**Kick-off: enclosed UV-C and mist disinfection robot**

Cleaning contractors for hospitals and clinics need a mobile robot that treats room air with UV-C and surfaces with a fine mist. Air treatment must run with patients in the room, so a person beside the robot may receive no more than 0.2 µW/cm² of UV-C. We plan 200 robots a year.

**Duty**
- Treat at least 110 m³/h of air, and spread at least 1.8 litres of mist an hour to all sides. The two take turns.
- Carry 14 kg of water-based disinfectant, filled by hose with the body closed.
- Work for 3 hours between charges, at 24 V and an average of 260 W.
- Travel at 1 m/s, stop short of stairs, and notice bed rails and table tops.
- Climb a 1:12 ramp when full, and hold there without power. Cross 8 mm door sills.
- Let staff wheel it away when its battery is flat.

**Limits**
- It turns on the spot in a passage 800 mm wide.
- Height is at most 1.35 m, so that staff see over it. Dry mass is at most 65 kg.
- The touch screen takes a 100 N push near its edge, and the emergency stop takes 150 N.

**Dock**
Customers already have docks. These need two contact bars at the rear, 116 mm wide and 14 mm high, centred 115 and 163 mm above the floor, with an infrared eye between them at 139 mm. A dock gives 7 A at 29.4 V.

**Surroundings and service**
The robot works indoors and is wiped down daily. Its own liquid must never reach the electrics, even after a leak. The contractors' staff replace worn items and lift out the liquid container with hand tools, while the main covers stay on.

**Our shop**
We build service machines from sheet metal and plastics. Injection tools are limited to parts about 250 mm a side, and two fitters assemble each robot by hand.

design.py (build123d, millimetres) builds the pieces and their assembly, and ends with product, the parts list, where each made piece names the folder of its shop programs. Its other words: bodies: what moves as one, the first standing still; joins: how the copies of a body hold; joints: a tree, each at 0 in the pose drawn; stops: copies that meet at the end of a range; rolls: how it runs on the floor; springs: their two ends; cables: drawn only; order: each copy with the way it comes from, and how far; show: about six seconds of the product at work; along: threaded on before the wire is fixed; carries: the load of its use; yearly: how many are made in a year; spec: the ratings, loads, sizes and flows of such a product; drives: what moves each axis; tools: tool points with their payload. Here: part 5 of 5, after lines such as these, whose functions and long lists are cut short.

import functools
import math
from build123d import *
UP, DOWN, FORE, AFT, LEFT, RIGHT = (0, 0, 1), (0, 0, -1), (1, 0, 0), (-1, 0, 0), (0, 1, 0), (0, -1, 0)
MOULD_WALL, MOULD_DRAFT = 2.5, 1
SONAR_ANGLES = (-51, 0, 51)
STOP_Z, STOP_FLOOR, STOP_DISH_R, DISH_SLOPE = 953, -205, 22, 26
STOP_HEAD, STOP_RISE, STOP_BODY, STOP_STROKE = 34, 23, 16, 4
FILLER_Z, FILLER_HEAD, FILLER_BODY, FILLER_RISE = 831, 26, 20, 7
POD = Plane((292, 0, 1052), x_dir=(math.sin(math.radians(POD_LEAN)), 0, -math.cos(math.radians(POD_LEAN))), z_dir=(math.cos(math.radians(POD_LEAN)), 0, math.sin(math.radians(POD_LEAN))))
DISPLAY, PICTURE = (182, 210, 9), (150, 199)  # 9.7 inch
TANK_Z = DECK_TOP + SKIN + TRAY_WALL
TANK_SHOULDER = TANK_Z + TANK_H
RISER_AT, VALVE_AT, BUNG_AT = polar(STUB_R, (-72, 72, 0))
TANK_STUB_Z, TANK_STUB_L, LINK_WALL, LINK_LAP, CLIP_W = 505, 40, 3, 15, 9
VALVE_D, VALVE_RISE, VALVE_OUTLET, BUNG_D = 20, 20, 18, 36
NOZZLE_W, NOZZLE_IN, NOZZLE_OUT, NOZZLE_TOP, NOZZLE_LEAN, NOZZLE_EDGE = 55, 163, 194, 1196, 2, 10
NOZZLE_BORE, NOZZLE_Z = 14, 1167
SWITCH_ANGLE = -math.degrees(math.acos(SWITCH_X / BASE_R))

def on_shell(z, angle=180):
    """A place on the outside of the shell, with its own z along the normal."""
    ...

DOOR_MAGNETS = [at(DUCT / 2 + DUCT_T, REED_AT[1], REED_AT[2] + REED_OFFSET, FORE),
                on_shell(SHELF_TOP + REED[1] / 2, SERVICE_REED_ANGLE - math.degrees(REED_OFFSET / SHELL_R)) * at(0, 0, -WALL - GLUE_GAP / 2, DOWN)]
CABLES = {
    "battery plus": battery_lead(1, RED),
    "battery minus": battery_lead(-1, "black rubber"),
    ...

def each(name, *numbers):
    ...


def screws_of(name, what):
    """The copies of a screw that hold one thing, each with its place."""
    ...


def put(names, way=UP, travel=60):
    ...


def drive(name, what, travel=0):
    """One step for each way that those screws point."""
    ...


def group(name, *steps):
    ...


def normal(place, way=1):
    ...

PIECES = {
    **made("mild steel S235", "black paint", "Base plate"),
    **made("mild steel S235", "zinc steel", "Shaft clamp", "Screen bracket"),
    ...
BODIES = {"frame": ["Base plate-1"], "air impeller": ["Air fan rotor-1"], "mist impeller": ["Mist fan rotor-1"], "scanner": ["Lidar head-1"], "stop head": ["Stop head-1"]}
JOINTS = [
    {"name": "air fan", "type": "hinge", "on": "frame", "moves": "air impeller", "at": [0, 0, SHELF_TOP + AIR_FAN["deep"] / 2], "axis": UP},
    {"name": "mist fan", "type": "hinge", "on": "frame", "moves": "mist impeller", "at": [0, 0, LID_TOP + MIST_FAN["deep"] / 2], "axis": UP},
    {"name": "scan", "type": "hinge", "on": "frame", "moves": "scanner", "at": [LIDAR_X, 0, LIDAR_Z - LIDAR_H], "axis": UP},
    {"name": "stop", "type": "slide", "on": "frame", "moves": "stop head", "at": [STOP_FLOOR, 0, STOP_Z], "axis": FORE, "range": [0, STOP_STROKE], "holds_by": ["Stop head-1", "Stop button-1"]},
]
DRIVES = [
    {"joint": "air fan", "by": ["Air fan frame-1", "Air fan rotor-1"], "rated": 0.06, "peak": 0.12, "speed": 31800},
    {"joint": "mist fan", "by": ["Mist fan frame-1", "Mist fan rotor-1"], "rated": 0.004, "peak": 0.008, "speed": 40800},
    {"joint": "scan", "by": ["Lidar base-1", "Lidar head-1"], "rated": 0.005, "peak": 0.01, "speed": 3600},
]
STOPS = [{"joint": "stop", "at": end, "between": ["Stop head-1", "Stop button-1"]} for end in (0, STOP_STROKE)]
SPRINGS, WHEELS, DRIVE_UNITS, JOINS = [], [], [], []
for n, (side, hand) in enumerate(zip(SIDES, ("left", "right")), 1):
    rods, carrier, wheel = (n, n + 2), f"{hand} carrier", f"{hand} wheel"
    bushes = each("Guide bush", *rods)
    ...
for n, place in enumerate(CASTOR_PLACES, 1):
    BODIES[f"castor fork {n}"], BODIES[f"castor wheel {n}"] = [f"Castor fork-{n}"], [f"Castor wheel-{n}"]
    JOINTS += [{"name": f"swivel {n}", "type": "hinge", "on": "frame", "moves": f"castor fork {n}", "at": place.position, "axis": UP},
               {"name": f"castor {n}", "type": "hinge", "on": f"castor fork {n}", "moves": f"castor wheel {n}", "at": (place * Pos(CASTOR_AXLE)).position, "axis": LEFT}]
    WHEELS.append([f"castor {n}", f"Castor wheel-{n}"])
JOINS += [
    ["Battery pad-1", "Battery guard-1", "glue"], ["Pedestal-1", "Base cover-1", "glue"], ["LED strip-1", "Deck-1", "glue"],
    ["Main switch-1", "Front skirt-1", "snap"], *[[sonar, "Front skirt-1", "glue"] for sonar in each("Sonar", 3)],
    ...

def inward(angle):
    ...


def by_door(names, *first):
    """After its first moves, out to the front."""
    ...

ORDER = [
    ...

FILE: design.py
    by_door(dict(screws_of("Sheet screw", "door")), [60, 0, 0], [0, 0, -50]), put("Filter-1", FORE, 460), *drive("Fan screw", "filter stop"),
    group("service door", put("Service door-1"), put(each("Camera pane", 2), AFT, 20), put("Door magnet-2", normal(DOOR_MAGNETS[1]), 20)),
    {"put": ["@service door"], "path": [[25, 0, 0], [0, 0, -75], [200, 0, 0]]}, *drive("Door screw", "service door"),
    group("pack", put("Battery cradle-1"), put("Battery-1")), put("@pack", DOWN, 160), *drive("Bracket screw", "cradle"),
    group("front skirt", put("Front skirt-1"), *[put(f"Sonar-{n}", inward(a), 20) for n, a in enumerate(SONAR_ANGLES, 1)], put("Main switch-1", inward(SWITCH_ANGLE + 180), 30)),
    put("@front skirt", FORE, 300), put("Rear skirt-1", AFT, 300), *drive("Small screw", "skirt"),
]

product = {
    "name": "Enclosed UV-C and mist disinfection robot",
    "yearly": 200,
    "pieces": PIECES,
    "bodies": BODIES,
    "joins": JOINS,
    "joints": JOINTS,
    "stops": STOPS,
    "springs": SPRINGS,
    "drives": DRIVES,
    "rolls": {"along": FORE, "wheels": WHEELS},  # it also steers, and turns on the spot, by the difference of its wheels' speeds
    "tools": [{"on": "Tank-1", "at": [0, 0, TANK_Z + 90], "payload_kg": 14}],
    "carries": [{"on": ["Tank-1"], "newtons": 140}],
    # Rails. The pack gives 21 to 29.4 V; what hangs on it unregulated is bought for that range.
    #   Battery, 24 V, 50 A: the pack, behind its own protection, by two 6 mm2 leads to the fuse block. The dock charges it with 7 A through the bars, F3 and two diodes.
    #   Drives, 24 V, 36 A peak: the block's 50 A fuse, through the contactor, to the motor driver (2 x 30 A peak); 4 mm2 silicone.
    #   Switched, 24 V, 8 A: the block's 20 A fuse, then F1 and the main switch, on the power board; 1.5 mm2.
    #   Logic, 24 V, 2.2 A: switched rail, through F2; computer, stop circuit with its coils and brakes, light ring and the process board's 5 V converter.
    #   Work, 24 V regulated, 4.5 A: switched rail, through relay K1 and the regulator, to the process board, which fuses each load; 1.5 mm2. Air and mist take turns.
    #   Release, 24 V, 0.4 A: through diodes from the pack, by F4 ahead of the main switch, or from the reserve battery by its two leads, which lifts the brakes for two hours.
    #   Sensors, 5 V 1.5 A, and screen, 12 V 0.5 A: from the computer's ports.
    # Drivers and inputs, by cable
    #   Each hub motor's phases, Hall sensors, encoder and brake: its own driver channel, "left motor" and "right motor". The driver is told by CAN, "drive bus", and keeps to 1 m/s and 1 m/s2.
    #   Release button: "release" and two more cores of "stop loop". While held, it puts the release rail on the driver's forced-release input ("brake feed"), which needs no other supply.
    #   Stop button: "stop loop" to J6 of the power board, one opening contact in the coils' feed and one in their return. It drops the contactor ("coil"), K1 and the brakes;
    #   so does the service door's reed ("service door"). Latch K2 keeps them off until the power button is pressed ("reset") with the contactor proved open. The computer stays on.
    #   Lidar, both depth cameras, screen, docking eye, the three sonars and the two drop sensors: the computer, by the cables of their names.
    #   Process board, on RS485 ("process bus"): atomizers Q1, pump Q3 and float switch by "wet loom", the tank's socket and plug, "tank lead" and the gland's leads; ballast Q2, cut by the lamp door's switch;
    #   air fan Q4; mist fan Q5, by the same plug and gland, and "fan tail"; light ring Q6; power button and status light, each by the cable of its name. It senses the work rail, and clears its outputs at a stop.
    # But for the batteries' and the bars' leads, each cable is one sheath with all its cores, drawn up to its socket without plug and ties
    "cables": list(CABLES.values()),
    "order": ORDER,
    "show": [
        {"light": True, "move": {"swivel 1": 180, "swivel 2": -180, "scan": 360}, "seconds": 1},
        {"move": {"roll": 700, "scan": 1440, "air fan": 1800, "mist fan": 1800}, "seconds": 3},
        {"move": {"left suspension": 12, "right suspension": 12, "scan": 1800, "air fan": 2520, "mist fan": 2520}, "seconds": 0.6},
        {"move": {"left suspension": 0, "right suspension": 0, "roll": 900, "scan": 2160, "air fan": 3240, "mist fan": 3240}, "seconds": 1},
        {"move": {"stop": STOP_STROKE}, "seconds": 0.4},
    ],
    "spec": {"grams": 55000, "volts": 24, "watts": 260, "run_hours": 3,
             "loads": [{"on": "Display-1", "newtons": 100, "way": -POD.z_dir, "at": POD.from_local_coords((PICTURE[0] / 2, 0, -MOULD_WALL))},
                       {"on": "Stop button-1", "newtons": 150, "way": FORE, "at": [STOP_FLOOR - 6, 0, STOP_Z]}],
             "flows": [{"of": "water", "bar": 0.3, "in": (on_shell(FILLER_Z) * Pos(0, 0, 1)).position, "out": [VALVE_AT[0] + 13, VALVE_AT[1], TANK_SHOULDER - VALVE_OUTLET], "bore": 6},
                       {"of": "air", "bar": 0.001, "in": [*RISER_AT, TANK_STUB_Z + 2], "out": [NOZZLE_OUT - 3, 0, NOZZLE_Z], "bore": 8}]},
}
